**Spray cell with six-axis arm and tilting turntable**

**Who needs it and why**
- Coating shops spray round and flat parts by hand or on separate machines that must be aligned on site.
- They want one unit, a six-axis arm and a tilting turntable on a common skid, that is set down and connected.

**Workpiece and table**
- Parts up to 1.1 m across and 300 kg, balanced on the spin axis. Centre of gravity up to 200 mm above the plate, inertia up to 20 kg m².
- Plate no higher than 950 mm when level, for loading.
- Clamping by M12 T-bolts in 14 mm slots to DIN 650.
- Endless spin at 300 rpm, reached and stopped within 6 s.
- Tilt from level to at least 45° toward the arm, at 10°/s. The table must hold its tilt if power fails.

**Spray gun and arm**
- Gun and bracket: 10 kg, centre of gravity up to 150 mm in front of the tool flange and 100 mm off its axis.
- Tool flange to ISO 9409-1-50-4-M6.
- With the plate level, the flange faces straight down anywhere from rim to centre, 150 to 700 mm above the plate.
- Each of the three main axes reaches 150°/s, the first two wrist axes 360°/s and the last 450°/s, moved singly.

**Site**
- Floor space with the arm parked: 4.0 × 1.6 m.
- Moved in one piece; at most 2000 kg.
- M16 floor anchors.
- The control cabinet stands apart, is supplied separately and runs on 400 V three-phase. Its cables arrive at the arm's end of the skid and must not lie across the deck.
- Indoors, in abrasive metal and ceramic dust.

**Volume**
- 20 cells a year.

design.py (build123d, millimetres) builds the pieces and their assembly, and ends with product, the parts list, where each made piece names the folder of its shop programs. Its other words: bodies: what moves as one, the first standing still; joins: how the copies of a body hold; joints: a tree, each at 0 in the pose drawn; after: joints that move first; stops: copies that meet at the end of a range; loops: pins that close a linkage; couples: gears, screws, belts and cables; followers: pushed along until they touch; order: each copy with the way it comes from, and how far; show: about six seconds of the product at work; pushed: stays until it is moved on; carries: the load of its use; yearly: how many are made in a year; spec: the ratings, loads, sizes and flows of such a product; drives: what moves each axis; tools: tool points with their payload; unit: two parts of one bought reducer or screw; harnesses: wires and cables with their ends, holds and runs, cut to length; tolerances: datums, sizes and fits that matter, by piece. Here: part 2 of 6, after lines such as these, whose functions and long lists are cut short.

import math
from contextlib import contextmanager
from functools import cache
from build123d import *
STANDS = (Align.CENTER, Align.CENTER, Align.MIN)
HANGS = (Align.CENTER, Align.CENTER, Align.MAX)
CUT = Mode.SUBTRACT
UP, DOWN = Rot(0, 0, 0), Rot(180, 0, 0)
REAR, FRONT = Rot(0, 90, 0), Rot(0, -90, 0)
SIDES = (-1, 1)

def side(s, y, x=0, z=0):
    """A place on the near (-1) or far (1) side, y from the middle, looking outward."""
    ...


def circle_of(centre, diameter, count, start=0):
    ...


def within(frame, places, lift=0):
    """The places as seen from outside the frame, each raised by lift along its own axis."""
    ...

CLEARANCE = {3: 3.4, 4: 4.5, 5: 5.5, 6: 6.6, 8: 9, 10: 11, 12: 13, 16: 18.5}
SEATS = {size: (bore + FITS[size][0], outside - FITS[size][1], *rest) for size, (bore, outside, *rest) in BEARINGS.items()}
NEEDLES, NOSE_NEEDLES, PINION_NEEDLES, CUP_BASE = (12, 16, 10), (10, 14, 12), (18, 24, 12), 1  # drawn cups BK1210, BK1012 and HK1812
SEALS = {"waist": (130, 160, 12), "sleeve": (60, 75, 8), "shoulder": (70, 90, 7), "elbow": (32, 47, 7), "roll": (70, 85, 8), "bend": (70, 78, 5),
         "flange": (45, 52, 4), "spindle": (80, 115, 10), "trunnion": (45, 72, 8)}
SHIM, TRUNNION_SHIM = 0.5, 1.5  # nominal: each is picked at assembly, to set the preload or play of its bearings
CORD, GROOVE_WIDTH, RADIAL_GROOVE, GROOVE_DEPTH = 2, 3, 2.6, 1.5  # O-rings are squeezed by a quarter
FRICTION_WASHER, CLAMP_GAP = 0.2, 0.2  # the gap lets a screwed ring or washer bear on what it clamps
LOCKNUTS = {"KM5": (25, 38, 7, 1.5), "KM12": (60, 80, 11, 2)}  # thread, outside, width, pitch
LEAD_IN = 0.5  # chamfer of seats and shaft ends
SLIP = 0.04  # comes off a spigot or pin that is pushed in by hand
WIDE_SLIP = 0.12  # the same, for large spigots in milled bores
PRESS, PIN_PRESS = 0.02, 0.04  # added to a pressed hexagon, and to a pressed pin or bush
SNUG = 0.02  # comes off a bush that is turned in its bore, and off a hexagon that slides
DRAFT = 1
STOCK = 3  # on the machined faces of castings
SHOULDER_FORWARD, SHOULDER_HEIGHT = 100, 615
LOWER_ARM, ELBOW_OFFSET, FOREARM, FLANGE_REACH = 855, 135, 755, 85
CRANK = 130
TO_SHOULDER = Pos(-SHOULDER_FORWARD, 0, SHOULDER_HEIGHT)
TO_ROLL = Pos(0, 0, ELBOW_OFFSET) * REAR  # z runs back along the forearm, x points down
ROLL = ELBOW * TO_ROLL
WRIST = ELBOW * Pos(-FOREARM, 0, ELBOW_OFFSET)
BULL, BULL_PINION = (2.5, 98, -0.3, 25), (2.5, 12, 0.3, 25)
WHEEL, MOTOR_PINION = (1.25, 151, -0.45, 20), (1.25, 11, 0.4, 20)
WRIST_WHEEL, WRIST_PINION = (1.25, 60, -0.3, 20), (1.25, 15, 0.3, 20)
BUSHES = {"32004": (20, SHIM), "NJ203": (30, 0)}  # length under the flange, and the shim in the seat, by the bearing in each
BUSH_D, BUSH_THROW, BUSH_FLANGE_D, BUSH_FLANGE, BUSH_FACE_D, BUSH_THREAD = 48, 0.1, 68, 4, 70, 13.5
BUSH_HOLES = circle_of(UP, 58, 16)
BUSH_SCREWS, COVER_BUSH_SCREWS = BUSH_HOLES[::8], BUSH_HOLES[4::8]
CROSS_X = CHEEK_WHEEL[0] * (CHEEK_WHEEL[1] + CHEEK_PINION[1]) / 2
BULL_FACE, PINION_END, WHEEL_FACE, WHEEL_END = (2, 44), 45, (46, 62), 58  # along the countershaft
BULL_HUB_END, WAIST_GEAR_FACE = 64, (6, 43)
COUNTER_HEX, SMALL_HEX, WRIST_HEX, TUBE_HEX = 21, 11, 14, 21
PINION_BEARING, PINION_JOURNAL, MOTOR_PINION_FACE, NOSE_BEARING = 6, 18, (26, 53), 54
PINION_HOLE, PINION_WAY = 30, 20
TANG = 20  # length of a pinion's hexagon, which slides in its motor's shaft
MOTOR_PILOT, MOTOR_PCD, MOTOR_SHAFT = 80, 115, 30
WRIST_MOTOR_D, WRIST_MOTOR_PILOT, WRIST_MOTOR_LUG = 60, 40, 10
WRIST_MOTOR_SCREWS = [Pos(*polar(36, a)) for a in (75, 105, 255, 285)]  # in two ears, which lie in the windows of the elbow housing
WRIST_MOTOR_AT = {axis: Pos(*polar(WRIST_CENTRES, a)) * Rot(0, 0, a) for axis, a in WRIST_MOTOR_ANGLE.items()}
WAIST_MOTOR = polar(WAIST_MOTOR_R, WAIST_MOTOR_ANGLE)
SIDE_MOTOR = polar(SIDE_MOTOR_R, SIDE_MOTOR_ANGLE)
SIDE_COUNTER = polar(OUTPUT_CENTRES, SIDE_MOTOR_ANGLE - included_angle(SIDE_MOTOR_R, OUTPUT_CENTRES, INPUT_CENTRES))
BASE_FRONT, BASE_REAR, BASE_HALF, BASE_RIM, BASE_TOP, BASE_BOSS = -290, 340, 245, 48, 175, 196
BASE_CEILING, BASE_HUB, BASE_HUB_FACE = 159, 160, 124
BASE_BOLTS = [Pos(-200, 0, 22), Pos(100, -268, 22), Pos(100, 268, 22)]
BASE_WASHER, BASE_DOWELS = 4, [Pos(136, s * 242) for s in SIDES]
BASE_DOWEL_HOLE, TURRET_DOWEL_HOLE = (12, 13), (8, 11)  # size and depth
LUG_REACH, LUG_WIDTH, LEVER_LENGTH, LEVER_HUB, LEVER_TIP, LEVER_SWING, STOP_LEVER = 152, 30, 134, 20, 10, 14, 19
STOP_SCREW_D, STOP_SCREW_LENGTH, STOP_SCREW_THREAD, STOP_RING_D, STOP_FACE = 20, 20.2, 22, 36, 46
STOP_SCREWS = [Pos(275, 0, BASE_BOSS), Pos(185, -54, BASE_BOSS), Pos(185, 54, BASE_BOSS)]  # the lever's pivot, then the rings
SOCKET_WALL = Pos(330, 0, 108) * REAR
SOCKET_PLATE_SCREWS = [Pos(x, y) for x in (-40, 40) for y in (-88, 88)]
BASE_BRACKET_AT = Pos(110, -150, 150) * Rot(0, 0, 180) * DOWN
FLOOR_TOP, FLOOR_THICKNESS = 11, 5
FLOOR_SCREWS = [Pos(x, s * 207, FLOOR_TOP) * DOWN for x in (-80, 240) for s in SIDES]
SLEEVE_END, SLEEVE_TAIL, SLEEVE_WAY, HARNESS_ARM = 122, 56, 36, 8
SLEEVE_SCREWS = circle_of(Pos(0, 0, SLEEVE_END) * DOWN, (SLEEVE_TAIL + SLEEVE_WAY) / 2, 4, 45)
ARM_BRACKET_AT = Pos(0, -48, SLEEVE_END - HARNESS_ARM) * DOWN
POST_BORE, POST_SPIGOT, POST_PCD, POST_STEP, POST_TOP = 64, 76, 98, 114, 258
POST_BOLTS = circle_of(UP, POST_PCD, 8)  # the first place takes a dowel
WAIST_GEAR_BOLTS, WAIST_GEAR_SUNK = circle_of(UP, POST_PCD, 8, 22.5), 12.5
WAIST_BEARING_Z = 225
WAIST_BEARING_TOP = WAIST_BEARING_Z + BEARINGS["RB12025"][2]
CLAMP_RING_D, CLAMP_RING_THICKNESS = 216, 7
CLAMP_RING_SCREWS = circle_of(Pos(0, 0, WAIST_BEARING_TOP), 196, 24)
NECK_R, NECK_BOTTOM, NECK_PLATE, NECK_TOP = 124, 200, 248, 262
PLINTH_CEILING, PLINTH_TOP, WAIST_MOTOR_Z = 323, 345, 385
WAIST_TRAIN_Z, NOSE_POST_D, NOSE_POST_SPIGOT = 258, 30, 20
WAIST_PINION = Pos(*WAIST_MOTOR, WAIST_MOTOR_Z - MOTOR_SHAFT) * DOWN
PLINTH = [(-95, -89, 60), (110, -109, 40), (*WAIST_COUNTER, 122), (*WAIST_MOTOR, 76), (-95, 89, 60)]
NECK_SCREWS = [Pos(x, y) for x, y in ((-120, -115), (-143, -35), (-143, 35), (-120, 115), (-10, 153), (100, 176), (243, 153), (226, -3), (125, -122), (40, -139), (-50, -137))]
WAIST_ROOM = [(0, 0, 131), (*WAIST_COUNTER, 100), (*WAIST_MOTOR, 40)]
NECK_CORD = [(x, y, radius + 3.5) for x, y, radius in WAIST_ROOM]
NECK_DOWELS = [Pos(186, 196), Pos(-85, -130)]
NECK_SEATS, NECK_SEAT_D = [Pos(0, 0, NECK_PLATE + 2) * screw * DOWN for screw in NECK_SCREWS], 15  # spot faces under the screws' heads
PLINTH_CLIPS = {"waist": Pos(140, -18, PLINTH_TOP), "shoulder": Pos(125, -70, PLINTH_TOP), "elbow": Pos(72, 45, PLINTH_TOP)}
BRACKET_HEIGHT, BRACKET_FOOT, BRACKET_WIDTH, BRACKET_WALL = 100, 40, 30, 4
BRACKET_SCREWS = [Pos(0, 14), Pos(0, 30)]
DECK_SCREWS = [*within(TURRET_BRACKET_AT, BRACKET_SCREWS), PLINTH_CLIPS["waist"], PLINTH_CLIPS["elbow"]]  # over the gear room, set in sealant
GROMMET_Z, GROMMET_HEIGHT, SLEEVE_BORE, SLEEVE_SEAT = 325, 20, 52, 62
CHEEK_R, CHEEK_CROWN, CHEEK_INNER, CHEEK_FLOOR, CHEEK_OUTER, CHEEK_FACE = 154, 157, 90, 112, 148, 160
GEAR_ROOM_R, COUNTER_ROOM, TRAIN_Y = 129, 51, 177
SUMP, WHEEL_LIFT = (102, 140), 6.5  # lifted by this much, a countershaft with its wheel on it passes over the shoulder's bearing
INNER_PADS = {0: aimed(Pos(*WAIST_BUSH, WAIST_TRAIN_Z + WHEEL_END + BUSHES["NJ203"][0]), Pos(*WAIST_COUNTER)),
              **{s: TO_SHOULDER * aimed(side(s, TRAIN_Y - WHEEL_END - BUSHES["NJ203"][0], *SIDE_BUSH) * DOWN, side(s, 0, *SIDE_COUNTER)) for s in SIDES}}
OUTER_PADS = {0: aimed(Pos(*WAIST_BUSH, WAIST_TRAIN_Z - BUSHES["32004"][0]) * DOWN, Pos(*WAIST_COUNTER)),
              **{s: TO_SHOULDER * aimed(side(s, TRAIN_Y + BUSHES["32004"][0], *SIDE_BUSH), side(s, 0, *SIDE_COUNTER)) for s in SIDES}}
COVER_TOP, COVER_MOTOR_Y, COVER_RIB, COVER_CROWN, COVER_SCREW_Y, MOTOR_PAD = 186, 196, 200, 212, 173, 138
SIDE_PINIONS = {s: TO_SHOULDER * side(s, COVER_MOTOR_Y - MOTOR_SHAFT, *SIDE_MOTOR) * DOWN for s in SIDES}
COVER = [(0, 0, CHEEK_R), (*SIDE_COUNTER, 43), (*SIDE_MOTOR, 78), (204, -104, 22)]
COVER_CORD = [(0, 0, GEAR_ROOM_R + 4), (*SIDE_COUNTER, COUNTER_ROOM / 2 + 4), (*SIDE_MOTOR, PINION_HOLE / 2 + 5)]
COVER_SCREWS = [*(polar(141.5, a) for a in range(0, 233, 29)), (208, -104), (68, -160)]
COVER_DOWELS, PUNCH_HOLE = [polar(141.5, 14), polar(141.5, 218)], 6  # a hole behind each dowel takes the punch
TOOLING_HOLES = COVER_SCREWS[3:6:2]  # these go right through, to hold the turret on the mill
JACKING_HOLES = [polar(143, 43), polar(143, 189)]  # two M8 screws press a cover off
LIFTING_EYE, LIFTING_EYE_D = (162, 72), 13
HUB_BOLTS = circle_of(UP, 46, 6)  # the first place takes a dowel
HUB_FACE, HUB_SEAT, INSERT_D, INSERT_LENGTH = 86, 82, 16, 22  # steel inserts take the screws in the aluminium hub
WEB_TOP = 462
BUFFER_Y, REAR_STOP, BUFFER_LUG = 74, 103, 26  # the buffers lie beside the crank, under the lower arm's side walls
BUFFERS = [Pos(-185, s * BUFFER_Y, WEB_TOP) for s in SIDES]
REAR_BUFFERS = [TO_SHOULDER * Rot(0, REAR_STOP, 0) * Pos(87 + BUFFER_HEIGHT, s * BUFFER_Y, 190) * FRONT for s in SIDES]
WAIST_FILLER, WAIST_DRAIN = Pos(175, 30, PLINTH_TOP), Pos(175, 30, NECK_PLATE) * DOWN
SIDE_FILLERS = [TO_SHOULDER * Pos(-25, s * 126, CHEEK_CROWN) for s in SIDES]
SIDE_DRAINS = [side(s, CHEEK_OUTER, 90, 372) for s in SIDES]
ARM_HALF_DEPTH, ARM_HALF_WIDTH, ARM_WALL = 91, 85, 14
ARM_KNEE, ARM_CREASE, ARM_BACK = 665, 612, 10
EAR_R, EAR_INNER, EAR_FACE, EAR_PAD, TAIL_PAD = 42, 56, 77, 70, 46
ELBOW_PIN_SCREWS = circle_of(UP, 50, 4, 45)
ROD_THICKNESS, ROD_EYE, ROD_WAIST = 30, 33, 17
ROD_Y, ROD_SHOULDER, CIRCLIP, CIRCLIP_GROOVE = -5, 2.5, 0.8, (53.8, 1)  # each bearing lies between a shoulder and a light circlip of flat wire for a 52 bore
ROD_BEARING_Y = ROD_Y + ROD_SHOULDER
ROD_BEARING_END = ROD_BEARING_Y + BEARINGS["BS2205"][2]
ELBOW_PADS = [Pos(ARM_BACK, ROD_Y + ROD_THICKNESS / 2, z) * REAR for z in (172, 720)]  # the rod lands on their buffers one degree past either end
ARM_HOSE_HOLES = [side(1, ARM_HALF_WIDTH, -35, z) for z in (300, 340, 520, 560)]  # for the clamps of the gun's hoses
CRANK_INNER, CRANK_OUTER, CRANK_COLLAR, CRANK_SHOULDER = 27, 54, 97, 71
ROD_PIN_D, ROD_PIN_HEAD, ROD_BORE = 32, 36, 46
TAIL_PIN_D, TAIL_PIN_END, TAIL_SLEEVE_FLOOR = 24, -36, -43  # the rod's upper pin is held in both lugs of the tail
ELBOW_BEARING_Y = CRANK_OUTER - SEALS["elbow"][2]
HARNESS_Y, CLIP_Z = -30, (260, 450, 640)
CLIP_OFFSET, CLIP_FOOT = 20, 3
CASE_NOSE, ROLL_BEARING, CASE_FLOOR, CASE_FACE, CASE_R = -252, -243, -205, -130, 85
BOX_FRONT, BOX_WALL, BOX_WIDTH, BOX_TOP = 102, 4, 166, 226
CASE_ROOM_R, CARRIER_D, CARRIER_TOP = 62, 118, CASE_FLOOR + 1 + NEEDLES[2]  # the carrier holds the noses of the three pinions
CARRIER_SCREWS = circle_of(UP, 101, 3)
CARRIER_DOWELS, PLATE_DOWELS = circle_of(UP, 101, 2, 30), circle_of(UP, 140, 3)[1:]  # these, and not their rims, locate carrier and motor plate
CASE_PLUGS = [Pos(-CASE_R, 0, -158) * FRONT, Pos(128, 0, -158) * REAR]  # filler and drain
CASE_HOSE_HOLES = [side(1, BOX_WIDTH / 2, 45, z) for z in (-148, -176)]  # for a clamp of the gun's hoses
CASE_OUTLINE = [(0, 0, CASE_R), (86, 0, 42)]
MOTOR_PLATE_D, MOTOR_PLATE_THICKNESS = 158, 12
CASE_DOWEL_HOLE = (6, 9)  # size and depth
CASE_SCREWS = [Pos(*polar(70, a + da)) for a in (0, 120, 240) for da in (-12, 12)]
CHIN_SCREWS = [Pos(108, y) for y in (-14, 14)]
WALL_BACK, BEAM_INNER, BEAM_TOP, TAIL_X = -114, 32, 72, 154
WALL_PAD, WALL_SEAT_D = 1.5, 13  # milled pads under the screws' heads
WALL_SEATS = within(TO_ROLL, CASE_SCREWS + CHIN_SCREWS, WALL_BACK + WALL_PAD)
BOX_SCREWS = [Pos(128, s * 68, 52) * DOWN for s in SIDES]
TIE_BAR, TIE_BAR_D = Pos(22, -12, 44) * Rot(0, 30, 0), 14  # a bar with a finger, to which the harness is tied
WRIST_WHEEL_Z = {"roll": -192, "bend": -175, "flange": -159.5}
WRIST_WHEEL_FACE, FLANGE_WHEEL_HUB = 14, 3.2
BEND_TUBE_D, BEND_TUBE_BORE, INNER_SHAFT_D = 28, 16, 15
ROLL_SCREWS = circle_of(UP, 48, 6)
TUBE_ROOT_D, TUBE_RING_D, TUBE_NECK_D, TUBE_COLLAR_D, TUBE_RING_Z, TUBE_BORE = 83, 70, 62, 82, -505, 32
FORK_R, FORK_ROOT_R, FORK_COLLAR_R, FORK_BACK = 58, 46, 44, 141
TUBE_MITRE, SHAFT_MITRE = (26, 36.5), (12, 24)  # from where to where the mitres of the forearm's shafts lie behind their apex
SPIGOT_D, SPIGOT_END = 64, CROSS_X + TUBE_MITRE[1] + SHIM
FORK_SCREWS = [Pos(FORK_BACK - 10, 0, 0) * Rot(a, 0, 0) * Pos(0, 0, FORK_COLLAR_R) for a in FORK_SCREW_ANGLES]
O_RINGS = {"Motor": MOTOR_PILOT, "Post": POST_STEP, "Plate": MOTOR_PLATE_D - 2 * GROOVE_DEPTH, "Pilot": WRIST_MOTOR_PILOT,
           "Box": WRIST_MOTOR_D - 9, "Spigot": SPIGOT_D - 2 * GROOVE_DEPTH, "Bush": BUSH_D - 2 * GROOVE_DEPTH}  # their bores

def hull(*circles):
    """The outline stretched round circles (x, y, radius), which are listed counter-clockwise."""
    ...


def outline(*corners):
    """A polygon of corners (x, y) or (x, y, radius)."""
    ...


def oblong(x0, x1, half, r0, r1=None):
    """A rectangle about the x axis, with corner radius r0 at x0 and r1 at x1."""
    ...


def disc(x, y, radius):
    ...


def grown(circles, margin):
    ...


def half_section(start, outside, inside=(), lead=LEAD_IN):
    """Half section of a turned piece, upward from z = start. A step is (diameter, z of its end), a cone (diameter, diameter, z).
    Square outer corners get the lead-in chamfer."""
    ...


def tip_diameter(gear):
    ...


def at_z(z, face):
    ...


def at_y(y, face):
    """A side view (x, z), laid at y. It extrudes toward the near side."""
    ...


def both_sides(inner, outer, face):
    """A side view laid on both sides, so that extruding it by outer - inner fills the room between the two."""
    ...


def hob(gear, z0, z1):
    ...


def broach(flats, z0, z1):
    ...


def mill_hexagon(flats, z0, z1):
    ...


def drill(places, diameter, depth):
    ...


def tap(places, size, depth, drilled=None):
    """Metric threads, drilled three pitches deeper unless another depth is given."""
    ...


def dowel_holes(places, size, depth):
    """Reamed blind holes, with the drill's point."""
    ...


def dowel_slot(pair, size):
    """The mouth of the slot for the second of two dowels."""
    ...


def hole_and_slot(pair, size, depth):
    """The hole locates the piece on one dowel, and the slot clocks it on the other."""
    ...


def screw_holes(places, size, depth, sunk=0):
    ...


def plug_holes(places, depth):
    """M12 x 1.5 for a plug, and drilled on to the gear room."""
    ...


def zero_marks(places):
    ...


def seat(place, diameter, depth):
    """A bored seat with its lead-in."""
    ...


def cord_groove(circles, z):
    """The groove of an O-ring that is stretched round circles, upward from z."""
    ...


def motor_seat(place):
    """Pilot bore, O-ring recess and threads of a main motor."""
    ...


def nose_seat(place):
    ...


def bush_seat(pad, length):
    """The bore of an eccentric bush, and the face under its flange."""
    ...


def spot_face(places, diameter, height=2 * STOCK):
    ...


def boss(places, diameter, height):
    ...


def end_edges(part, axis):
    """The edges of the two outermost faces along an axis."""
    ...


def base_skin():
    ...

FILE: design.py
@cache
def base_room():
    with BuildPart() as room:
        loft([at_z(-STOCK, oblong(-222, 305, 226, 130, 12)), at_z(BASE_RIM, oblong(-211, 288, 219, 125, 12)),
              at_z(BASE_CEILING, oblong(-181, 237, 186, 102, 12))], ruled=True)
        fillet(room.faces().sort_by(Axis.Z)[-1].edges(), 6)
        extrude(SOCKET_WALL * oblong(-45, 45, 76, 10), -110)
        extrude(at_z(BASE_TOP, disc(0, 0, 72)), BASE_HUB - STOCK - BASE_TOP, mode=CUT)
        extrude(at_z(-STOCK, disc(BASE_BOLTS[0].position.X, 0, 44)), BASE_TOP, mode=CUT)
        with Locations(BASE_BRACKET_AT * Pos(0, BRACKET_FOOT / 2)):
            Cylinder(26, 20, align=HANGS, mode=CUT)
        for x, y, _ in (screw.position for screw in FLOOR_SCREWS):
            extrude(at_z(FLOOR_TOP, hull((x, y, 11), (x, 1.1 * y, 11))), 20, mode=CUT)
        for angle in (140, 220, 290):  # ribs under the deck
            extrude(Rot(0, 0, angle) * at_z(BASE_TOP, oblong(66, 240, 5, 2)), -50, mode=CUT)
        boss([Pos(0, 0, BASE_BOSS + STOCK) * DOWN], POST_BORE, 50)
    return room.part


@cache
def base_casting():
    return base_skin() - base_room()


@cache
def make_arm_base():
    with BuildPart() as base:
        add(base_casting())
        split(bisect_by=Plane.XY)
        top = Pos(0, 0, BASE_BOSS)
        spot_face([top], 270)
        spot_face(STOP_SCREWS, STOP_FACE)
        spot_face([Pos(0, 0, BASE_HUB) * DOWN], BASE_HUB_FACE)
        seat(top, POST_SPIGOT, 6)
        screw_holes(within(top, POST_BOLTS[1:]), 12, BASE_BOSS - BASE_HUB)
        dowel_holes([top * POST_BOLTS[0]], 12, 16)
        screw_holes(BASE_BOLTS, 16, 30)
        spot_face(BASE_BOLTS[1:], 34, 12)
        hole_and_slot([dowel * DOWN for dowel in BASE_DOWELS], *BASE_DOWEL_HOLE)
        tap(STOP_SCREWS, 16, STOP_SCREW_THREAD + 4, drilled=STOP_SCREW_THREAD + 8)
        zero_marks([Pos(0, 126.5, BASE_BOSS)])
        tap(within(SOCKET_WALL, SOCKET_PLATE_SCREWS), 5, 10)
        tap(within(BASE_BRACKET_AT, BRACKET_SCREWS), 6, 12)
        tap(FLOOR_SCREWS, 5, 13)
        tap([side(s, 232, 296, 92) for s in SIDES], 12, 18)  # for lifting eyes
    return base.part


@cache
def make_base_floor():
    with BuildPart() as floor:
        extrude(at_z(FLOOR_TOP, oblong(-212, 292, 216, 122, 10)), -FLOOR_THICKNESS)
        drill([Pos(BASE_BOLTS[0].position.X, 0, FLOOR_TOP)], 96, FLOOR_THICKNESS)
        screw_holes(within(UP, FLOOR_SCREWS, FLOOR_THICKNESS), 5, FLOOR_THICKNESS)
    return floor.part


@cache
def make_waist_post():
    with BuildPart() as post:
        revolve(half_section(BASE_BOSS - 5, [(POST_SPIGOT - SLIP, BASE_BOSS), (SEALS["waist"][0], WAIST_BEARING_Z), (SEATS["RB12025"][0], POST_TOP - GROOVE_DEPTH),
                                             (POST_STEP, POST_TOP)], [(POST_BORE, POST_TOP)]))
        tap([Pos(0, 0, BASE_BOSS) * bolt * DOWN for bolt in POST_BOLTS[1:]], 12, 22)
        dowel_holes([Pos(0, 0, BASE_BOSS) * POST_BOLTS[0] * DOWN], 12, 16)
        tap(within(Pos(0, 0, POST_TOP), WAIST_GEAR_BOLTS[1:]), 12, 22)
        dowel_holes([Pos(0, 0, POST_TOP) * WAIST_GEAR_BOLTS[0]], 12, 16)
    return post.part


@cache
def neck_casting():
    with BuildPart() as casting:
        extrude(at_z(NECK_TOP + STOCK, hull(*PLINTH)), NECK_PLATE - NECK_TOP - STOCK, taper=DRAFT)
        with Locations((0, 0, NECK_BOTTOM)):
            Cone(NECK_R - 2, NECK_R, NECK_PLATE - NECK_BOTTOM, align=STANDS)
        extrude(at_z(NECK_PLATE + 1, oblong(-LUG_REACH - 1, 10 - NECK_R, LUG_WIDTH / 2 + 0.5, 3)), NECK_BOTTOM - NECK_PLATE - 1, taper=DRAFT)
        with Locations(OUTER_PADS[0] * Pos(0, 0, STOCK)):
            Cone(BUSH_FLANGE_D / 2 + 1.5, BUSH_FLANGE_D / 2, 14, align=HANGS)
            Cone(BUSH_FACE_D / 2 + 0.5, BUSH_FACE_D / 2 + 2.5, 40, align=STANDS, mode=CUT)
        revolve(half_section(NECK_BOTTOM, [(136, 212), (152, WAIST_BEARING_Z + STOCK), (172, NECK_TOP + STOCK)], lead=0), mode=CUT)
    return casting.part


@cache
def make_neck():
    with BuildPart() as neck:
        add(neck_casting())
        split(bisect_by=Plane.XY.offset(NECK_TOP), keep=Keep.BOTTOM)
        top = Pos(0, 0, NECK_TOP)
        ledge = WAIST_BEARING_TOP - CLAMP_GAP
        drill([top], CLAMP_RING_D + 1, NECK_TOP - ledge)
        seat(Pos(0, 0, ledge), SEATS["RB12025"][1], ledge - WAIST_BEARING_Z)
        seat(Pos(0, 0, WAIST_BEARING_Z), SEALS["waist"][1], 16)
        bush_seat(OUTER_PADS[0], 30)
        tap(within(OUTER_PADS[0], BUSH_SCREWS), 5, BUSH_THREAD)
        seat(top * Pos(*WAIST_MOTOR), NOSE_POST_SPIGOT, NECK_TOP - NECK_PLATE)
        screw_holes(within(top, NECK_SCREWS), 8, 20)
        spot_face(NECK_SEATS, NECK_SEAT_D)
        drill(within(top, NECK_DOWELS), 8, 20)
        tap(within(UP, CLAMP_RING_SCREWS, -CLAMP_GAP), 6, 15)
        drill([WAIST_DRAIN], 12, NECK_TOP - NECK_PLATE)  # M12 x 1.5
        cord_groove(NECK_CORD, NECK_TOP - GROOVE_DEPTH)
        zero_marks([side(1, NECK_R - 1.5, 0, NECK_BOTTOM + 5)])
    return neck.part


@cache
def make_clamp_ring():
    top = WAIST_BEARING_TOP + CLAMP_RING_THICKNESS
    with BuildPart() as ring:
        revolve(half_section(WAIST_BEARING_TOP, [(CLAMP_RING_D, top)], [(162, top)]))
        screw_holes(within(UP, CLAMP_RING_SCREWS, CLAMP_RING_THICKNESS), 6, CLAMP_RING_THICKNESS)
    return ring.part


@cache
def make_stop_lever():
    with BuildPart() as lever:
        extrude(hull((0, 0, LEVER_HUB), (-LEVER_LENGTH, 0, LEVER_TIP)), STOP_LEVER)  # faced, so that it swings under its screw's head with the paint on
        drill([Pos(0, 0, STOP_SCREW_LENGTH)], STOP_SCREW_D, STOP_SCREW_LENGTH)
    return lever.part


@cache
def make_waist_gear():
    low, top = (WAIST_TRAIN_Z + z for z in WAIST_GEAR_FACE)
    _, seal_d, seal_width = SEALS["sleeve"]
    with BuildPart() as gear:
        revolve(half_section(WAIST_BEARING_TOP + SHIM, [(138, low), (tip_diameter(BULL), top)],
                             [(SEATS["RB12025"][0] + SLIP, POST_TOP), (POST_BORE, top - seal_width), (seal_d, top)]))
        screw_holes(within(Pos(0, 0, top), WAIST_GEAR_BOLTS[1:]), 12, 60, sunk=WAIST_GEAR_SUNK)
        dowel_holes([Pos(0, 0, POST_TOP) * WAIST_GEAR_BOLTS[0] * DOWN], 12, 16)
        drill(circle_of(Pos(0, 0, top), 182, 10), 38, top - low)
        hob(BULL, low, top)
    return gear.part


@cache
def make_countershaft():
    outer, inner = SEATS["32004"], SEATS["NJ203"]
    with BuildPart() as shaft:
        revolve(half_section(-outer[2], [(outer[0], 0), (25, 1), (tip_diameter(BULL_PINION), PINION_END), (24, WHEEL_END - SHIM), (inner[0], WHEEL_END + inner[2])]))
        hob(BULL_PINION, 0, PINION_END)
        mill_hexagon(COUNTER_HEX + PRESS, PINION_END, WHEEL_END - SHIM)
    return shaft.part


@cache
def make_counter_wheel():
    with BuildPart() as wheel:
        revolve(half_section(PINION_END, [(36, WHEEL_FACE[0]), (tip_diameter(WHEEL), WHEEL_FACE[1])], [(COUNTER_HEX - 1.5, WHEEL_END - SHIM), (BUSH_D + 3, WHEEL_FACE[1])]))
        broach(COUNTER_HEX, PINION_END, WHEEL_END)
        drill(circle_of(Pos(0, 0, WHEEL_FACE[1]), 112, 6), 42, 20)
        hob(WHEEL, *WHEEL_FACE)
    return wheel.part


def eccentric_bush(size):
    """z = 0 is under its flange, and the throw lies along x."""
    (length, shim_room), (_, outside, width, _) = BUSHES[size], SEATS[size]
    mouth = Pos(BUSH_THROW, 0, -length) * DOWN
    with BuildPart() as bush:
        revolve(half_section(-length, [(BUSH_D - SNUG, -RADIAL_GROOVE), (O_RINGS["Bush"], 0), (BUSH_FLANGE_D, BUSH_FLANGE)]))
        seat(mouth, outside, width + shim_room)
        drill([mouth], 34, width + shim_room + 1)
        screw_holes(within(UP, BUSH_HOLES, BUSH_FLANGE), 5, BUSH_FLANGE)
        zero_marks([Pos(20, 0, BUSH_FLANGE)])
    return bush.part


@cache
def make_outer_bush():
    return eccentric_bush("32004")


@cache
def make_inner_bush():
    return eccentric_bush("NJ203")


def shank_pinion(gear, flats, shank, face, nose):
    """A pinion whose hexagon tang slides into a motor's shaft; z = 0 at the end of that shaft."""
    with BuildPart() as pinion:
        revolve(half_section(-TANG, [*shank, (tip_diameter(gear), face[1]), nose]))
        mill_hexagon(flats - SNUG, -TANG, 0)
        hob(gear, *face)
    return pinion.part


@cache
def make_motor_pinion():
    start = MOTOR_PINION_FACE[0]  # the teeth run out on a cone, into a waist
    shank = [(12.5, 0), (PINION_NEEDLES[0], PINION_JOURNAL), (PINION_NEEDLES[0], 11.5, start - 2), (11.5, start), (11.5, tip_diameter(MOTOR_PINION), start + 7)]
    return shank_pinion(MOTOR_PINION, SMALL_HEX, shank, MOTOR_PINION_FACE, (NOSE_NEEDLES[0], NOSE_BEARING + NOSE_NEEDLES[2] - CUP_BASE - CLAMP_GAP))


@cache
def make_nose_post():
    """Stands on the neck, and carries the nose of the waist's motor pinion."""
    top = WAIST_PINION.position.Z - NOSE_BEARING
    with BuildPart() as post:
        revolve(half_section(NECK_PLATE, [(NOSE_POST_SPIGOT + PIN_PRESS, NECK_TOP), (NOSE_POST_D, top)]))
        nose_seat(Pos(0, 0, top))
    return post.part


@cache
def make_cable_sleeve():
    with BuildPart() as sleeve:
        revolve(half_section(SLEEVE_END, [(SLEEVE_TAIL, NECK_TOP), (SLEEVE_TAIL, SEALS["sleeve"][0], NECK_TOP + 8), (SEALS["sleeve"][0], PLINTH_CEILING),
                                          (SLEEVE_SEAT + 0.08, PLINTH_TOP), (70, PLINTH_TOP + 3)], [(SLEEVE_WAY, GROMMET_Z), (SLEEVE_BORE, PLINTH_TOP + 3)]))
        tap(SLEEVE_SCREWS, 5, 10)
    return sleeve.part


@cache
def make_harness_arm():
    with BuildPart() as arm:
        extrude(at_z(SLEEVE_END, hull((0, 0, SLEEVE_TAIL / 2 + 4), (0, ARM_BRACKET_AT.position.Y - 30, 18))), -HARNESS_ARM)
        drill([Pos(0, 0, SLEEVE_END)], SLEEVE_WAY, HARNESS_ARM)
        screw_holes(within(UP, SLEEVE_SCREWS, HARNESS_ARM), 5, HARNESS_ARM)
        drill(within(ARM_BRACKET_AT, BRACKET_SCREWS), 6, HARNESS_ARM)  # M6
    return arm.part


@cache
def turret_skin():
    low = PLINTH_TOP - SHOULDER_HEIGHT - 10
    with BuildPart() as skin:
        extrude(TO_SHOULDER * at_y(0, hull((0, 0, CHEEK_R + 4), (-36, low, 14), (214, low, 14), (203, -104, 27))), CHEEK_OUTER, both=True, taper=DRAFT)
        extrude(at_y(CHEEK_INNER, outline((-300, WEB_TOP), (-165, WEB_TOP, 5), (-125, PLINTH_TOP, 12), (200, PLINTH_TOP), (200, 800), (-300, 800))),
                2 * CHEEK_INNER, mode=CUT)
        for s in SIDES:
            extrude(TO_SHOULDER * side(s, CHEEK_OUTER) * hull(*mirrored(s, COVER)), CHEEK_FACE + STOCK - CHEEK_OUTER, taper=DRAFT)
        crown = outline((-56, CHEEK_R - 12), (56, CHEEK_R - 12), (40, CHEEK_CROWN), (-40, CHEEK_CROWN))  # flats to stand on in the mill
        extrude([TO_SHOULDER * face for face in both_sides(CHEEK_INNER, CHEEK_OUTER, crown)], CHEEK_OUTER - CHEEK_INNER)
        with BuildPart() as plinth:
            extrude(at_z(NECK_TOP - STOCK, hull(*PLINTH)), PLINTH_TOP - NECK_TOP + STOCK)
            fillet(plinth.faces().sort_by(Axis.Z)[-1].edges(), 5)
        extrude(Pos(*WAIST_MOTOR, PLINTH_TOP - 5) * oblong(-51, 51, 51, 10), WAIST_MOTOR_Z + STOCK - PLINTH_TOP + 5)
        boss(within(UP, INNER_PADS.values(), -2), BUSH_FLANGE_D, STOCK + 2)
        for s, buffer in zip(SIDES, REAR_BUFFERS):
            extrude(Pos(0, 2 * s, 0) * buffer * oblong(-20, 20, 18, 4), -BUFFER_LUG)
    return skin.part


@cache
def turret_casting():
    with BuildPart() as casting:
        add(turret_skin())
        with BuildPart(mode=CUT) as waist_room:
            extrude(at_z(NECK_TOP - STOCK, hull(*WAIST_ROOM)), PLINTH_CEILING - NECK_TOP + STOCK)
            fillet(waist_room.faces().sort_by(Axis.Z)[-1].edges(), 3)
        with BuildPart(mode=CUT) as sumps:
            extrude([TO_SHOULDER * face for face in both_sides(*SUMP, hull((0, 0, 99), (*SIDE_COUNTER, 99), (190, -230, 24), (190, -135, 24)))], SUMP[1] - SUMP[0])
            fillet(sumps.edges().filter_by(Plane.XZ), 3)
            extrude([TO_SHOULDER * face for face in both_sides(100, CHEEK_FLOOR, hull((0, 0, 66), (*SIDE_COUNTER, 36)))], CHEEK_FLOOR - 100, mode=CUT)
            spot_face(within(UP, SIDE_PINIONS.values(), NOSE_BEARING), NOSE_POST_D, CHEEK_FLOOR - 100)
        extrude([TO_SHOULDER * face for face in both_sides(CHEEK_FLOOR, TRAIN_Y, hull((0, 0, GEAR_ROOM_R), (*SIDE_COUNTER, COUNTER_ROOM / 2)))], TRAIN_Y - CHEEK_FLOOR, mode=CUT)
        drill([TO_SHOULDER * side(s, CHEEK_FLOOR) for s in SIDES], 44, CHEEK_FLOOR - CHEEK_INNER)
        drill(within(UP, INNER_PADS.values(), STOCK), BUSH_D - 2 * STOCK, 30)
        drill([Pos(0, 0, PLINTH_TOP)], SLEEVE_SEAT - 2 * STOCK, 30)
        drill([Pos(*WAIST_MOTOR, WAIST_MOTOR_Z + STOCK)], 66, STOCK + MOTOR_SHAFT + 2)
    return casting.part


@cache
def make_turret():
    with BuildPart() as turret:
        add(turret_casting())
        split(bisect_by=Plane.XY.offset(NECK_TOP))
        tap([Pos(0, 0, NECK_TOP) * screw * DOWN for screw in NECK_SCREWS], 8, 20)
        hole_and_slot([Pos(0, 0, NECK_TOP) * dowel * DOWN for dowel in NECK_DOWELS], *TURRET_DOWEL_HOLE)
        drill([Pos(0, 0, PLINTH_TOP)], SLEEVE_SEAT, 30)
        motor = Pos(*WAIST_MOTOR, WAIST_MOTOR_Z)
        extrude(motor * oblong(-52, 52, 52, 5), STOCK, mode=CUT)
        motor_seat(motor)
        seat(Pos(*WAIST_MOTOR, PLINTH_CEILING) * DOWN, PINION_NEEDLES[1] - PRESS, WAIST_PINION.position.Z - PINION_BEARING - PLINTH_CEILING)
        spot_face([WAIST_PINION, *SIDE_PINIONS.values()], PINION_WAY, MOTOR_PINION_FACE[0])
        for pad in INNER_PADS.values():
            bush_seat(pad, 26)
        tap(within(INNER_PADS[0], BUSH_SCREWS), 5, BUSH_THREAD)
        for s in SIDES:
            drill(within(INNER_PADS[s], BUSH_SCREWS), 5, 26)  # M5, tapped through from the gear room
            extrude(TO_SHOULDER * at_y(s * CHEEK_FACE, hull(*((x, z, r + 1) for x, z, r in COVER))), -s * STOCK, mode=CUT)
            floor = TO_SHOULDER * side(s, CHEEK_FLOOR)
            seat(floor, SEATS["7914"][1], SEATS["7914"][2] - 1)
            drill([floor], SEALS["shoulder"][1], CHEEK_FLOOR - CHEEK_INNER)
            seat(SIDE_PINIONS[s] * Pos(0, 0, PINION_BEARING) * DOWN, PINION_NEEDLES[1] - PRESS, PINION_NEEDLES[2])
            nose_seat(SIDE_PINIONS[s] * Pos(0, 0, NOSE_BEARING) * DOWN)
            tap([TO_SHOULDER * side(s, CHEEK_FACE, *screw) for screw in COVER_SCREWS], 8, 14, drilled=16)  # these end 4 short of the sump
            pins = [TO_SHOULDER * side(s, CHEEK_FACE, *dowel) for dowel in COVER_DOWELS]
            dowel_holes(pins, *TURRET_DOWEL_HOLE)
            drill(pins + [TO_SHOULDER * side(s, CHEEK_FACE, *hole) for hole in TOOLING_HOLES], PUNCH_HOLE, CHEEK_FACE - CHEEK_INNER)
        tap(BUFFERS + REAR_BUFFERS, 8, 14)
        zero_marks([TO_SHOULDER * Pos(0, CHEEK_INNER + 5, CHEEK_CROWN)])
        drill([WAIST_FILLER, *SIDE_FILLERS], 12, 34)  # M12 x 1.5
        drill(SIDE_DRAINS, 12, 14)  # M12 x 1.5
        tap(DECK_SCREWS, 6, 12, drilled=PLINTH_TOP - PLINTH_CEILING)
        tap([PLINTH_CLIPS["shoulder"]], 6, 12)
    return turret.part


# ================================================================ arm: shoulder
def mirrored(s, circles):
    """Side-view circles as they lie on the cover of side s, seen from outside."""
    return [(x, -s * z, r) for x, z, r in circles][::-s]

@cache
def cover_casting(s):
    """The cover of side s, with z outward from the middle of the arm."""
    with BuildPart() as casting:
        extrude(at_z(CHEEK_FACE - STOCK, hull(*mirrored(s, COVER))), COVER_TOP - CHEEK_FACE + STOCK, taper=2)
        fillet(casting.faces().sort_by(Axis.Z)[-1].edges(), 5)
        with BuildPart() as dome:
            revolve(Plane.XZ * outline((0, COVER_TOP - 2), (132, COVER_TOP - 2), (84, COVER_CROWN - 6, 40), (66, COVER_CROWN - 5), (62, COVER_CROWN, 4), (0, COVER_CROWN)))
        with BuildPart() as rib:
            extrude(at_z(COVER_TOP - 2, hull(*mirrored(s, [(-92, -52, 16), (*SIDE_COUNTER, 36), (60, -40, 40)]))), COVER_RIB - COVER_TOP + 2, taper=8)
            fillet(rib.faces().sort_by(Axis.Z)[-1].edges(), 3)
        extrude(at_z(COVER_TOP - 2, disc(*mirrored(s, [(*SIDE_MOTOR, MOTOR_PAD / 2)])[0])), COVER_MOTOR_Y + STOCK - COVER_TOP + 2, taper=3)
        extrude(at_z(CHEEK_FACE - STOCK, hull(*mirrored(s, [(132, 42, 14), (*LIFTING_EYE, 13), (122, 66, 12)]))), 20, taper=2)  # lifting ear
        drill([Pos(0, 0, TRAIN_Y + 1)], 2 * GEAR_ROOM_R, 40)
        drill([Pos(SIDE_COUNTER[0], -s * SIDE_COUNTER[1], TRAIN_Y + 1)], COUNTER_ROOM, 40)
    return casting.part


def gear_cover(s):
    def at(point, z):
        return Pos(point[0], -s * point[1], z)

    with BuildPart() as cover:
        add(cover_casting(s))
        split(bisect_by=Plane.XY.offset(CHEEK_FACE))
        hub, pad, motor = at((0, 0), TRAIN_Y + 1) * DOWN, (TO_SHOULDER * side(s, 0)).inverse() * OUTER_PADS[s], at(SIDE_MOTOR, COVER_MOTOR_Y)
        seat(hub, SEATS["7914"][1], SEATS["7914"][2] - 1 + SHIM)
        drill([hub], 88, 28)
        bush_seat(pad, BUSHES["32004"][0])
        tap(within(pad, COVER_BUSH_SCREWS), 5, BUSH_THREAD)
        spot_face([motor], MOTOR_PAD + 2, COVER_CROWN - COVER_MOTOR_Y)
        motor_seat(motor * Rot(0, 0, 45))
        drill([motor], PINION_HOLE, 50)
        drill([at(LIFTING_EYE, COVER_TOP)], LIFTING_EYE_D, COVER_TOP - CHEEK_FACE)
        cord_groove(mirrored(s, COVER_CORD), CHEEK_FACE)
        screw_holes([at(screw, COVER_TOP + 2) for screw in COVER_SCREWS], 8, 40, sunk=COVER_TOP + 2 - COVER_SCREW_Y)
        pins = [at(dowel, CHEEK_FACE) * DOWN for dowel in COVER_DOWELS]
        hole_and_slot(pins, *TURRET_DOWEL_HOLE)
        drill(pins, PUNCH_HOLE, COVER_TOP - CHEEK_FACE)
        drill([at(hole, CHEEK_FACE) * DOWN for hole in JACKING_HOLES], 8, COVER_TOP - CHEEK_FACE)  # M8
    return cover.part


@cache
def make_near_gear_cover():
    return gear_cover(-1)


@cache
def make_far_gear_cover():
    return gear_cover(1)


@cache
def make_shoulder_gear():
    journal, _, width, _ = SEATS["7914"]
    end = TRAIN_Y - HUB_SEAT - FRICTION_WASHER
    with BuildPart() as gear:
        revolve(half_section(-width, [(journal, 0), (78, BULL_FACE[0]), (tip_diameter(BULL), BULL_FACE[1]), (78, BULL_HUB_END), (journal, end)]))
        screw_holes(within(Pos(0, 0, end), HUB_BOLTS[1:]), 12, end + width)
        dowel_holes([Pos(0, 0, end) * HUB_BOLTS[0]], 12, 16)
        drill(circle_of(Pos(0, 0, BULL_FACE[1]), 160, 6), 58, BULL_FACE[1])
        hob(BULL, *BULL_FACE)
    return gear.part


@cache
def lower_arm_skin():
    with BuildPart() as skin:
        extrude(at_y(0, hull((0, 0, ARM_HALF_DEPTH), (50, LOWER_ARM - 50, 30), (0, LOWER_ARM, EAR_R), (38 - ARM_HALF_DEPTH, ARM_KNEE, 40))),
                ARM_HALF_WIDTH + 5, both=True, taper=DRAFT)
        half = [(ARM_HALF_WIDTH, -100), (ARM_HALF_WIDTH, ARM_CREASE), (72, LOWER_ARM + 50)]
        extrude(Plane.YZ * outline(*half, *((-y, z) for y, z in half[::-1])), 100, both=True, mode=Mode.INTERSECT)
        rims = [e for f in skin.faces() if abs(f.normal_at().Y) < 0.5 for e in f.edges() if abs(e.center().Y) > 60]
        fillet(rims, 6)
        boss([side(s, 70) for s in SIDES], 144, HUB_FACE + STOCK - 70)
        boss([side(s, 60, 0, LOWER_ARM) for s in SIDES], EAR_PAD, EAR_FACE + STOCK - 60)
    return skin.part


@cache
def lower_arm_casting():
    inner, front = ARM_HALF_WIDTH - ARM_WALL, ARM_WALL - ARM_HALF_DEPTH
    with BuildPart() as casting:
        add(lower_arm_skin())
        with BuildPart(mode=CUT) as box:  # the closed front half
            extrude(at_y(inner - 3, outline((front, 164), (ARM_BACK - ARM_WALL, 164), (ARM_BACK - ARM_WALL, 780), (-20, 780), (front, ARM_KNEE - 5))), 2 * inner - 6)
            fillet(box.edges(), 5)
        with BuildPart(mode=CUT) as channel:  # the open back, into which the rod swings
            half = [(EAR_INNER - 4, 90), (inner, 150), (inner, ARM_CREASE), (EAR_INNER, 690), (EAR_INNER, LOWER_ARM + 60)]
            extrude(Plane.YZ.offset(ARM_BACK) * outline(*half, *((-y, z) for y, z in half[::-1])), 100)
            fillet(channel.faces().sort_by(Axis.X)[0].edges(), 4)
        extrude(at_y(EAR_INNER, outline((-100, ARM_KNEE - 26), (-24, LOWER_ARM - 55, 10), (30, LOWER_ARM - 55), (30, 920), (-100, 920))), 2 * EAR_INNER, mode=CUT)
        extrude(at_y(60, outline((-100, -100), (100, -100), (100, 150), (front, 150, 20), (front, 5, 6), (-100, 5))), 60 + CRANK_OUTER, mode=CUT)
        for z in (235, 365, 530, 660):  # windows that carry the core
            extrude(Pos(ARM_BACK + 1, 8, z) * REAR * hull((-14, 0, 26), (14, 0, 26)), -ARM_WALL - 6, mode=CUT)
        drill([side(1, HUB_FACE + STOCK)], 104, 40)
    return casting.part


@cache
def make_lower_arm():
    with BuildPart() as arm:
        add(lower_arm_casting())
        spot_face([side(s, HUB_FACE) for s in SIDES], 150)
        seat(side(-1, HUB_FACE), SEATS["7914"][0] + SLIP, HUB_FACE - HUB_SEAT)
        drill(within(side(-1, HUB_SEAT), HUB_BOLTS[1:]), INSERT_D, HUB_SEAT - CRANK_OUTER)  # M16 x 1.5
        dowel_holes([side(-1, HUB_SEAT) * HUB_BOLTS[0]], 12, 16)
        seat(side(1, HUB_FACE), SEATS["61818"][1], SEATS["61818"][2] + 2)
        for s in SIDES:
            ear = side(s, EAR_FACE, 0, LOWER_ARM)
            spot_face([ear], EAR_PAD + 4)
            seat(ear, 32, EAR_FACE - EAR_INNER)
            tap(within(ear, ELBOW_PIN_SCREWS), 6, 13)
        drill([Pos(ARM_BACK, HARNESS_Y - CLIP_OFFSET, z) * REAR for z in CLIP_Z], 6, ARM_WALL)  # M6
        drill(ELBOW_PADS, 8, ARM_WALL)  # M8
        drill(ARM_HOSE_HOLES, 8, ARM_WALL + 3)  # M8
        zero_marks([side(1, ARM_HALF_WIDTH, 0, CHEEK_CROWN + 5)])
    return arm.part


def rod_pin_hole(place):
    drill([place], ROD_PIN_D, CRANK_OUTER - CRANK_INNER)
    drill([place], ROD_PIN_HEAD + 1, 4)


def crank_outline():
    return hull((0, 0, 52), (CRANK, 0, 28))


@cache
def make_crank():
    """z runs toward the far side."""
    with BuildPart() as crank:
        extrude(at_z(CRANK_INNER, crank_outline()), CRANK_OUTER - CRANK_INNER)
        boss([Pos(0, 0, CRANK_OUTER)], CRANK_COLLAR, CRANK_SHOULDER - CRANK_OUTER)
        boss([Pos(0, 0, CRANK_OUTER)], SEATS["61818"][0], HUB_FACE - CRANK_OUTER)
        chamfer(crank.edges().sort_by(Axis.Z)[-1], LEAD_IN)
        seat(Pos(0, 0, HUB_FACE), SEATS["7914"][0] + SLIP, HUB_FACE - HUB_SEAT)
        tap(within(Pos(0, 0, HUB_SEAT), HUB_BOLTS[1:]), 12, 32)
        dowel_holes([Pos(0, 0, HUB_SEAT) * HUB_BOLTS[0]], 12, 16)
        rod_pin_hole(Pos(CRANK, 0, CRANK_OUTER))
    return crank.part


def rod_outline():
    half = [(ROD_EYE, -ROD_EYE, ROD_EYE - 1), (ROD_EYE, 360, 30), (ROD_WAIST, 397, 30), (ROD_WAIST, 614, 30), (ROD_EYE, 669, 30),
            (ROD_EYE, LOWER_ARM + ROD_EYE, ROD_EYE - 1)]
    return outline(*((x, -y, r) for y, x, r in half), *((x, y, r) for y, x, r in half[::-1]))


@cache
def make_parallel_rod():
    with BuildPart() as rod:
        extrude(rod_outline(), ROD_THICKNESS)
        for x in (0, LOWER_ARM):
            seat(Pos(x, 0, ROD_THICKNESS), SEATS["BS2205"][1], ROD_THICKNESS - ROD_SHOULDER)
            drill([Pos(x, 0, ROD_THICKNESS)], ROD_BORE, ROD_THICKNESS)
            spot_face([Pos(x, 0, ROD_BEARING_END - ROD_Y)], *CIRCLIP_GROOVE)
    return rod.part


def pin_steps():
    """A rod pin from its journal to its head."""
    return [(SEATS["BS2205"][0], ROD_BEARING_END), (ROD_PIN_D + PIN_PRESS, CRANK_OUTER - 4), (ROD_PIN_HEAD, CRANK_OUTER - 0.5)]


@cache
def make_rod_pin():
    thread, _, width, _ = LOCKNUTS["KM5"]
    with BuildPart() as pin:
        revolve(half_section(ROD_BEARING_Y - width - 2, [(thread, ROD_BEARING_Y), (22.7, ROD_BEARING_Y + 3), *pin_steps()]))  # M25 x 1.5
    return pin.part


@cache
def make_tail_pin():
    with BuildPart() as pin:
        revolve(half_section(TAIL_PIN_END, [(TAIL_PIN_D - SLIP, ROD_BEARING_Y), (TAIL_PIN_D - SLIP, SEATS["BS2205"][0], ROD_BEARING_Y + 1.5), *pin_steps()]))
        tap([Pos(0, 0, TAIL_PIN_END) * DOWN], 10, 20)
    return pin.part


@cache
def make_tail_sleeve():
    """Slides in the near lug, carries the pin there, and clamps the bearing."""
    with BuildPart() as sleeve:
        revolve(half_section(1 - CRANK_OUTER, [(ROD_PIN_D - SLIP, ROD_BEARING_Y)], [(17.5, TAIL_SLEEVE_FLOOR), (CLEARANCE[10], TAIL_PIN_END - 1), (TAIL_PIN_D, ROD_BEARING_Y)]))
    return sleeve.part


@cache
def make_elbow_pin():
    journal, _, width, _ = SEATS["32005"]
    with BuildPart() as pin:
        revolve(half_section(ELBOW_BEARING_Y - width, [(journal, ELBOW_BEARING_Y + SHIM), (SEALS["elbow"][0] - SLIP, EAR_FACE), (68, EAR_FACE + 8)]))
        tap([Pos(0, 0, EAR_FACE + 8)], 6, 8, drilled=60)  # grease way
        screw_holes(within(Pos(0, 0, EAR_FACE + 8), ELBOW_PIN_SCREWS), 6, 8, sunk=3)
        zero_marks(circle_of(Pos(0, 0, EAR_FACE + 8), 60, 2, 90))
    return pin.part


# ================================================================ arm: elbow and forearm
def motor_flange(margin=0):
    """The outline of a wrist motor's flange."""
    body, ears = (0, 0, WRIST_MOTOR_D / 2 + 1), [(screw.position.X, screw.position.Y, 6) for screw in WRIST_MOTOR_SCREWS]
    return hull(*grown([body, *ears[:2], body, *ears[2:]], margin))


@cache
def elbow_casting():
    with BuildPart() as casting:
        extrude(at_y(CRANK_OUTER - 1, outline((CASE_FACE, 7), (TAIL_X, 4, 10), (TAIL_X, BEAM_TOP - 4), (CASE_FACE, BEAM_TOP - 4))), 2 * CRANK_OUTER - 2)
        with BuildPart() as ledges:
            extrude(at_y(BOX_WIDTH / 2, outline((CASE_FACE - STOCK, 26), (-108, 26, 10), (-60, 52, 20), (TAIL_X, 52), (TAIL_X, BEAM_TOP - 1),
                                                (-92, BEAM_TOP - 1, 10), (CASE_FACE - STOCK, 112))), BOX_WIDTH)
            fillet([e for e in end_edges(ledges, Axis.Y) if CASE_FACE < e.center().X < TAIL_X - 1], 4)
        boss([side(-1, -CRANK_OUTER - STOCK)], EAR_PAD, 2 * (CRANK_OUTER + STOCK))
        extrude(TO_ROLL * at_z(CASE_FACE - STOCK, hull(*CASE_OUTLINE)), WALL_BACK - CASE_FACE + STOCK)
        spot_face([TO_ROLL * Pos(0, 0, WALL_BACK)], MOTOR_PLATE_D, BOX_FRONT - WALL_BACK)
        extrude(at_y(BEAM_INNER, outline((WALL_BACK, -50), (170, -50), (170, 52), (BOX_FRONT, 52, 5), (BOX_FRONT, 90), (WALL_BACK, 90))), 2 * BEAM_INNER, mode=CUT)
        extrude(both_sides(CRANK_INNER, CRANK_OUTER - 1, hull((CRANK, 0, TAIL_PAD / 2 + 2), (CRANK - 12, 18, 26))), CRANK_OUTER - 1 - CRANK_INNER)
        boss([side(s, BEAM_INNER - 7) for s in SIDES], 60, 8)
        boss([side(1, CRANK_OUTER - 1, CRANK)], TAIL_PAD, STOCK + 1)
        extrude(at_z(BEAM_TOP - 5, oblong(BOX_FRONT + 1, TAIL_X - 1, 78, 4)), 5 + STOCK)
        boss([TIE_BAR * side(1, -28)], TIE_BAR_D, 80)
        boss([TIE_BAR], TIE_BAR_D - 4, 26)
        boss(within(UP, WALL_SEATS, -WALL_PAD), WALL_SEAT_D, WALL_PAD + STOCK)
    return casting.part


@cache
def make_elbow_housing():
    with BuildPart() as housing:
        add(elbow_casting())
        split(bisect_by=Plane.YZ.offset(CASE_FACE))
        spot_face(WALL_SEATS, WALL_SEAT_D + 1)
        wall = TO_ROLL * Pos(0, 0, WALL_BACK)
        extrude([wall * motor * motor_flange(1) for motor in WRIST_MOTOR_AT.values()], CASE_FACE - WALL_BACK, mode=CUT)
        screw_holes(WALL_SEATS, 6, WALL_PAD + WALL_BACK - CASE_FACE)
        for s in SIDES:
            spot_face([side(s, CRANK_OUTER)], EAR_PAD + 4)
            seat(side(s, CRANK_OUTER), SEATS["32005"][1], CRANK_OUTER - ELBOW_BEARING_Y + SEATS["32005"][2])
            drill([side(s, ELBOW_BEARING_Y)], 40, SEATS["32005"][2] + 2)
        spot_face([side(1, CRANK_OUTER, CRANK)], TAIL_PAD + 4)
        rod_pin_hole(side(1, CRANK_OUTER, CRANK))
        seat(side(-1, CRANK_OUTER - 1, CRANK), ROD_PIN_D, CRANK_OUTER - CRANK_INNER)
        zero_marks([side(1, BOX_WIDTH / 2, 0, 60)])
        extrude(at_z(BEAM_TOP, oblong(BOX_FRONT, TAIL_X, 80, 1)), STOCK, mode=CUT)
        screw_holes(BOX_SCREWS, 6, 25)
    return housing.part


@cache
def gear_case_skin():
    with BuildPart() as skin:
        loft([at_z(CASE_NOSE - STOCK, hull((0, 0, 49), (5, 0, 46))), at_z(-192, hull((0, 0, CASE_R - 1), (56, 0, 44))),
              at_z(-166, hull(*CASE_OUTLINE)), at_z(CASE_FACE + STOCK, hull(*CASE_OUTLINE))], ruled=True)
        with BuildPart() as struts:
            extrude(at_y(BOX_WIDTH / 2, outline((50, -196, 14), (108, CASE_FACE + STOCK), (26, CASE_FACE + STOCK), (2, -160, 14))), BOX_WIDTH)
            fillet([e for e in end_edges(struts, Axis.Y) if e.center().Z < CASE_FACE], 6)
    return skin.part


@cache
def gear_case_casting():
    with BuildPart() as casting:
        add(gear_case_skin())
        revolve(Plane.XZ * outline((0, -250), (38, -250), (38, CARRIER_TOP), (CASE_ROOM_R, CARRIER_TOP, 2), (CASE_ROOM_R, -120), (0, -120)), mode=CUT)
    return casting.part


@cache
def make_gear_case():
    _, outside, width, _ = SEATS["7912"]
    with BuildPart() as case:
        add(gear_case_casting())
        split(bisect_by=Plane.XY.offset(CASE_NOSE))
        split(bisect_by=Plane.XY.offset(CASE_FACE), keep=Keep.BOTTOM)
        seat(Pos(0, 0, CASE_NOSE) * DOWN, outside, ROLL_BEARING + width - CASE_NOSE)
        seat(Pos(0, 0, CARRIER_TOP), CARRIER_D, NEEDLES[2])
        seat(Pos(0, 0, CASE_FLOOR + 1), outside, width + 1)
        seat(Pos(0, 0, CASE_FACE), MOTOR_PLATE_D, MOTOR_PLATE_THICKNESS)
        tap(within(Pos(0, 0, CASE_FACE - MOTOR_PLATE_THICKNESS), CASE_SCREWS), 6, 15)
        tap(within(Pos(0, 0, CASE_FACE), CHIN_SCREWS), 6, 17)
        tap(within(UP, CARRIER_SCREWS, CASE_FLOOR + 1), 5, 12)
        dowel_holes(within(UP, CARRIER_DOWELS, CASE_FLOOR + 1) + within(UP, PLATE_DOWELS, CASE_FACE - MOTOR_PLATE_THICKNESS), *CASE_DOWEL_HOLE)
        plug_holes(CASE_PLUGS, 70)
        tap(CASE_HOSE_HOLES, 8, 14)
        zero_marks([Pos(-46, 0, CASE_NOSE) * DOWN])
    return case.part


@cache
def make_pinion_carrier():
    top = Pos(0, 0, CARRIER_TOP)
    with BuildPart() as carrier:
        revolve(half_section(CASE_FLOOR + 1, [(CARRIER_D - WIDE_SLIP, CARRIER_TOP)], [(69, CARRIER_TOP)]))
        for motor in WRIST_MOTOR_AT.values():
            seat(top * motor, NEEDLES[1] - PRESS, NEEDLES[2])
        screw_holes(within(top, CARRIER_SCREWS), 5, NEEDLES[2])
        drill([top * CARRIER_DOWELS[0]], 6, NEEDLES[2])
        extrude(dowel_slot(within(top, CARRIER_DOWELS), 6), -NEEDLES[2], mode=CUT)
    return carrier.part


@cache
def make_motor_plate():
    front = CASE_FACE - MOTOR_PLATE_THICKNESS
    _, outside, width, _ = SEATS["6000"]
    with BuildPart() as plate:
        revolve(half_section(front, [(O_RINGS["Plate"], front + RADIAL_GROOVE), (MOTOR_PLATE_D - WIDE_SLIP, CASE_FACE)]))
        seat(Pos(0, 0, front) * DOWN, outside, width)
        drill([Pos(0, 0, front) * DOWN], 21, width + 1)
        screw_holes(within(UP, CASE_SCREWS, CASE_FACE), 6, MOTOR_PLATE_THICKNESS)
        hole_and_slot([Pos(0, 0, front) * dowel * DOWN for dowel in PLATE_DOWELS], *CASE_DOWEL_HOLE)
        for motor in WRIST_MOTOR_AT.values():
            drill([Pos(0, 0, CASE_FACE) * motor], WRIST_MOTOR_PILOT, MOTOR_PLATE_THICKNESS)
            drill([Pos(0, 0, CASE_FACE) * motor], WRIST_MOTOR_PILOT + 2 * GROOVE_DEPTH, RADIAL_GROOVE)
            drill(within(motor, WRIST_MOTOR_SCREWS, CASE_FACE), 5, MOTOR_PLATE_THICKNESS)  # M5
    return plate.part


@cache
def make_forearm():
    tip, collar = SPIGOT_END - FOREARM, FORK_BACK - FOREARM
    _, outside, width, _ = SEATS["6805"]
    end = CASE_FLOOR + 2
    with BuildPart() as tube:
        revolve(half_section(tip, [(O_RINGS["Spigot"], tip + RADIAL_GROOVE - 0.5), (SPIGOT_D - SLIP, collar), (TUBE_COLLAR_D, collar + 2), (TUBE_COLLAR_D, TUBE_NECK_D, collar + 20),
                                   (TUBE_NECK_D, TUBE_RING_Z), (TUBE_RING_D, TUBE_ROOT_D, CASE_NOSE - 12), (TUBE_ROOT_D, CASE_NOSE - 2),
                                   (SEALS["roll"][0], ROLL_BEARING - SHIM), (SEATS["7912"][0], end)],
                             [(outside, tip + width), (TUBE_BORE, end - width), (outside, end)]))
        tap(within(Pos(0, 0, end), ROLL_SCREWS), 5, 13)
        tap(within(ROLL.inverse() * WRIST, FORK_SCREWS, SPIGOT_D / 2 - FORK_COLLAR_R), 6, 10.5)
        zero_marks([Pos(-TUBE_ROOT_D / 2, 0, CASE_NOSE - 7) * FRONT])
    return tube.part


@cache
def make_roll_wheel():
    low = WRIST_WHEEL_Z["roll"]
    top = low + WRIST_WHEEL_FACE
    with BuildPart() as wheel:
        revolve(half_section(CASE_FLOOR, [(67, low), (tip_diameter(WRIST_WHEEL), top)], [(SEATS["7912"][0] + SLIP, CASE_FLOOR + 2), (33, top)]))
        screw_holes(within(Pos(0, 0, top), ROLL_SCREWS), 5, 30, sunk=5.5)
        hob(WRIST_WHEEL, low, top)
    return wheel.part


def hex_wheel(gear, flats, face, hub=0):
    """A spur gear on a hexagon; a short hub bears on the inner ring behind it."""
    with BuildPart() as wheel:
        revolve(half_section(0, [(18.5, hub)] * bool(hub) + [(tip_diameter(gear), hub + face)]))
        broach(flats, 0, hub + face)
        hob(gear, hub, hub + face)
    return wheel.part


@cache
def make_bend_wheel():
    return hex_wheel(WRIST_WHEEL, TUBE_HEX, WRIST_WHEEL_FACE)


@cache
def make_flange_wheel():
    return hex_wheel(WRIST_WHEEL, SMALL_HEX, WRIST_WHEEL_FACE, FLANGE_WHEEL_HUB)


def pinion_neck(axis):
    return CASE_FACE - MOTOR_PLATE_THICKNESS - WRIST_WHEEL_Z[axis] - WRIST_WHEEL_FACE


def wrist_pinion(axis):
    """Beyond its teeth, its ground nose runs in a needle bearing."""
    neck, nose = pinion_neck(axis), (NEEDLES[0], CASE_FACE - MOTOR_PLATE_THICKNESS - CASE_FLOOR - 1 - CUP_BASE - CLAMP_GAP)
    return shank_pinion(WRIST_PINION, WRIST_HEX, [(16, neck)], (neck, neck + WRIST_WHEEL_FACE), nose)


@cache
def make_roll_pinion():
    return wrist_pinion("roll")


@cache
def make_bend_pinion():
    return wrist_pinion("bend")


@cache
def make_flange_pinion():
    return wrist_pinion("flange")


@cache
def make_bend_tube():
    journal, _, width, _ = SEATS["6805"]
    tip, wheel = SPIGOT_END - FOREARM, WRIST_WHEEL_Z["bend"]
    end = wheel + WRIST_WHEEL_FACE
    with BuildPart() as tube:
        revolve(half_section(tip - 11, [(24, tip), (journal, tip + width), (BEND_TUBE_D, CASE_FLOOR + 2 - width), (journal, wheel), (24, end)],
                             [(17, tip - 1), (BEND_TUBE_BORE, end)]))
        mill_hexagon(TUBE_HEX + PRESS, tip - 11, tip)
        mill_hexagon(TUBE_HEX + PRESS, wheel, end)
    return tube.part


@cache
def make_inner_shaft():
    tip, shoulder, wheel = CROSS_X - FOREARM + SHAFT_MITRE[0], CROSS_X - FOREARM + SHAFT_MITRE[1] + SHIM, WRIST_WHEEL_Z["flange"]
    plate = CASE_FACE - MOTOR_PLATE_THICKNESS
    with BuildPart() as shaft:
        revolve(half_section(tip, [(12.5, shoulder), (INNER_SHAFT_D, wheel), (12.5, plate), (SEATS["6000"][0], plate + SEATS["6000"][2])]))
        mill_hexagon(SMALL_HEX + PRESS, tip, shoulder)
        mill_hexagon(SMALL_HEX + PRESS, wheel, plate)
        tap([Pos(0, 0, tip) * DOWN], 5, 7, drilled=9)
    return shaft.part


def box_outline():
    return oblong(ELBOW_OFFSET - BOX_TOP, ELBOW_OFFSET - BEAM_TOP, BOX_WIDTH / 2, 16, 4)


def box_room():
    half = [(59, 52, 11), (42, 68, 11), (38, 78, 11), (-58, 78, 11), (-86, 50, 11)]
    return outline(*half, *((x, -y, r) for x, y, r in half[::-1]))
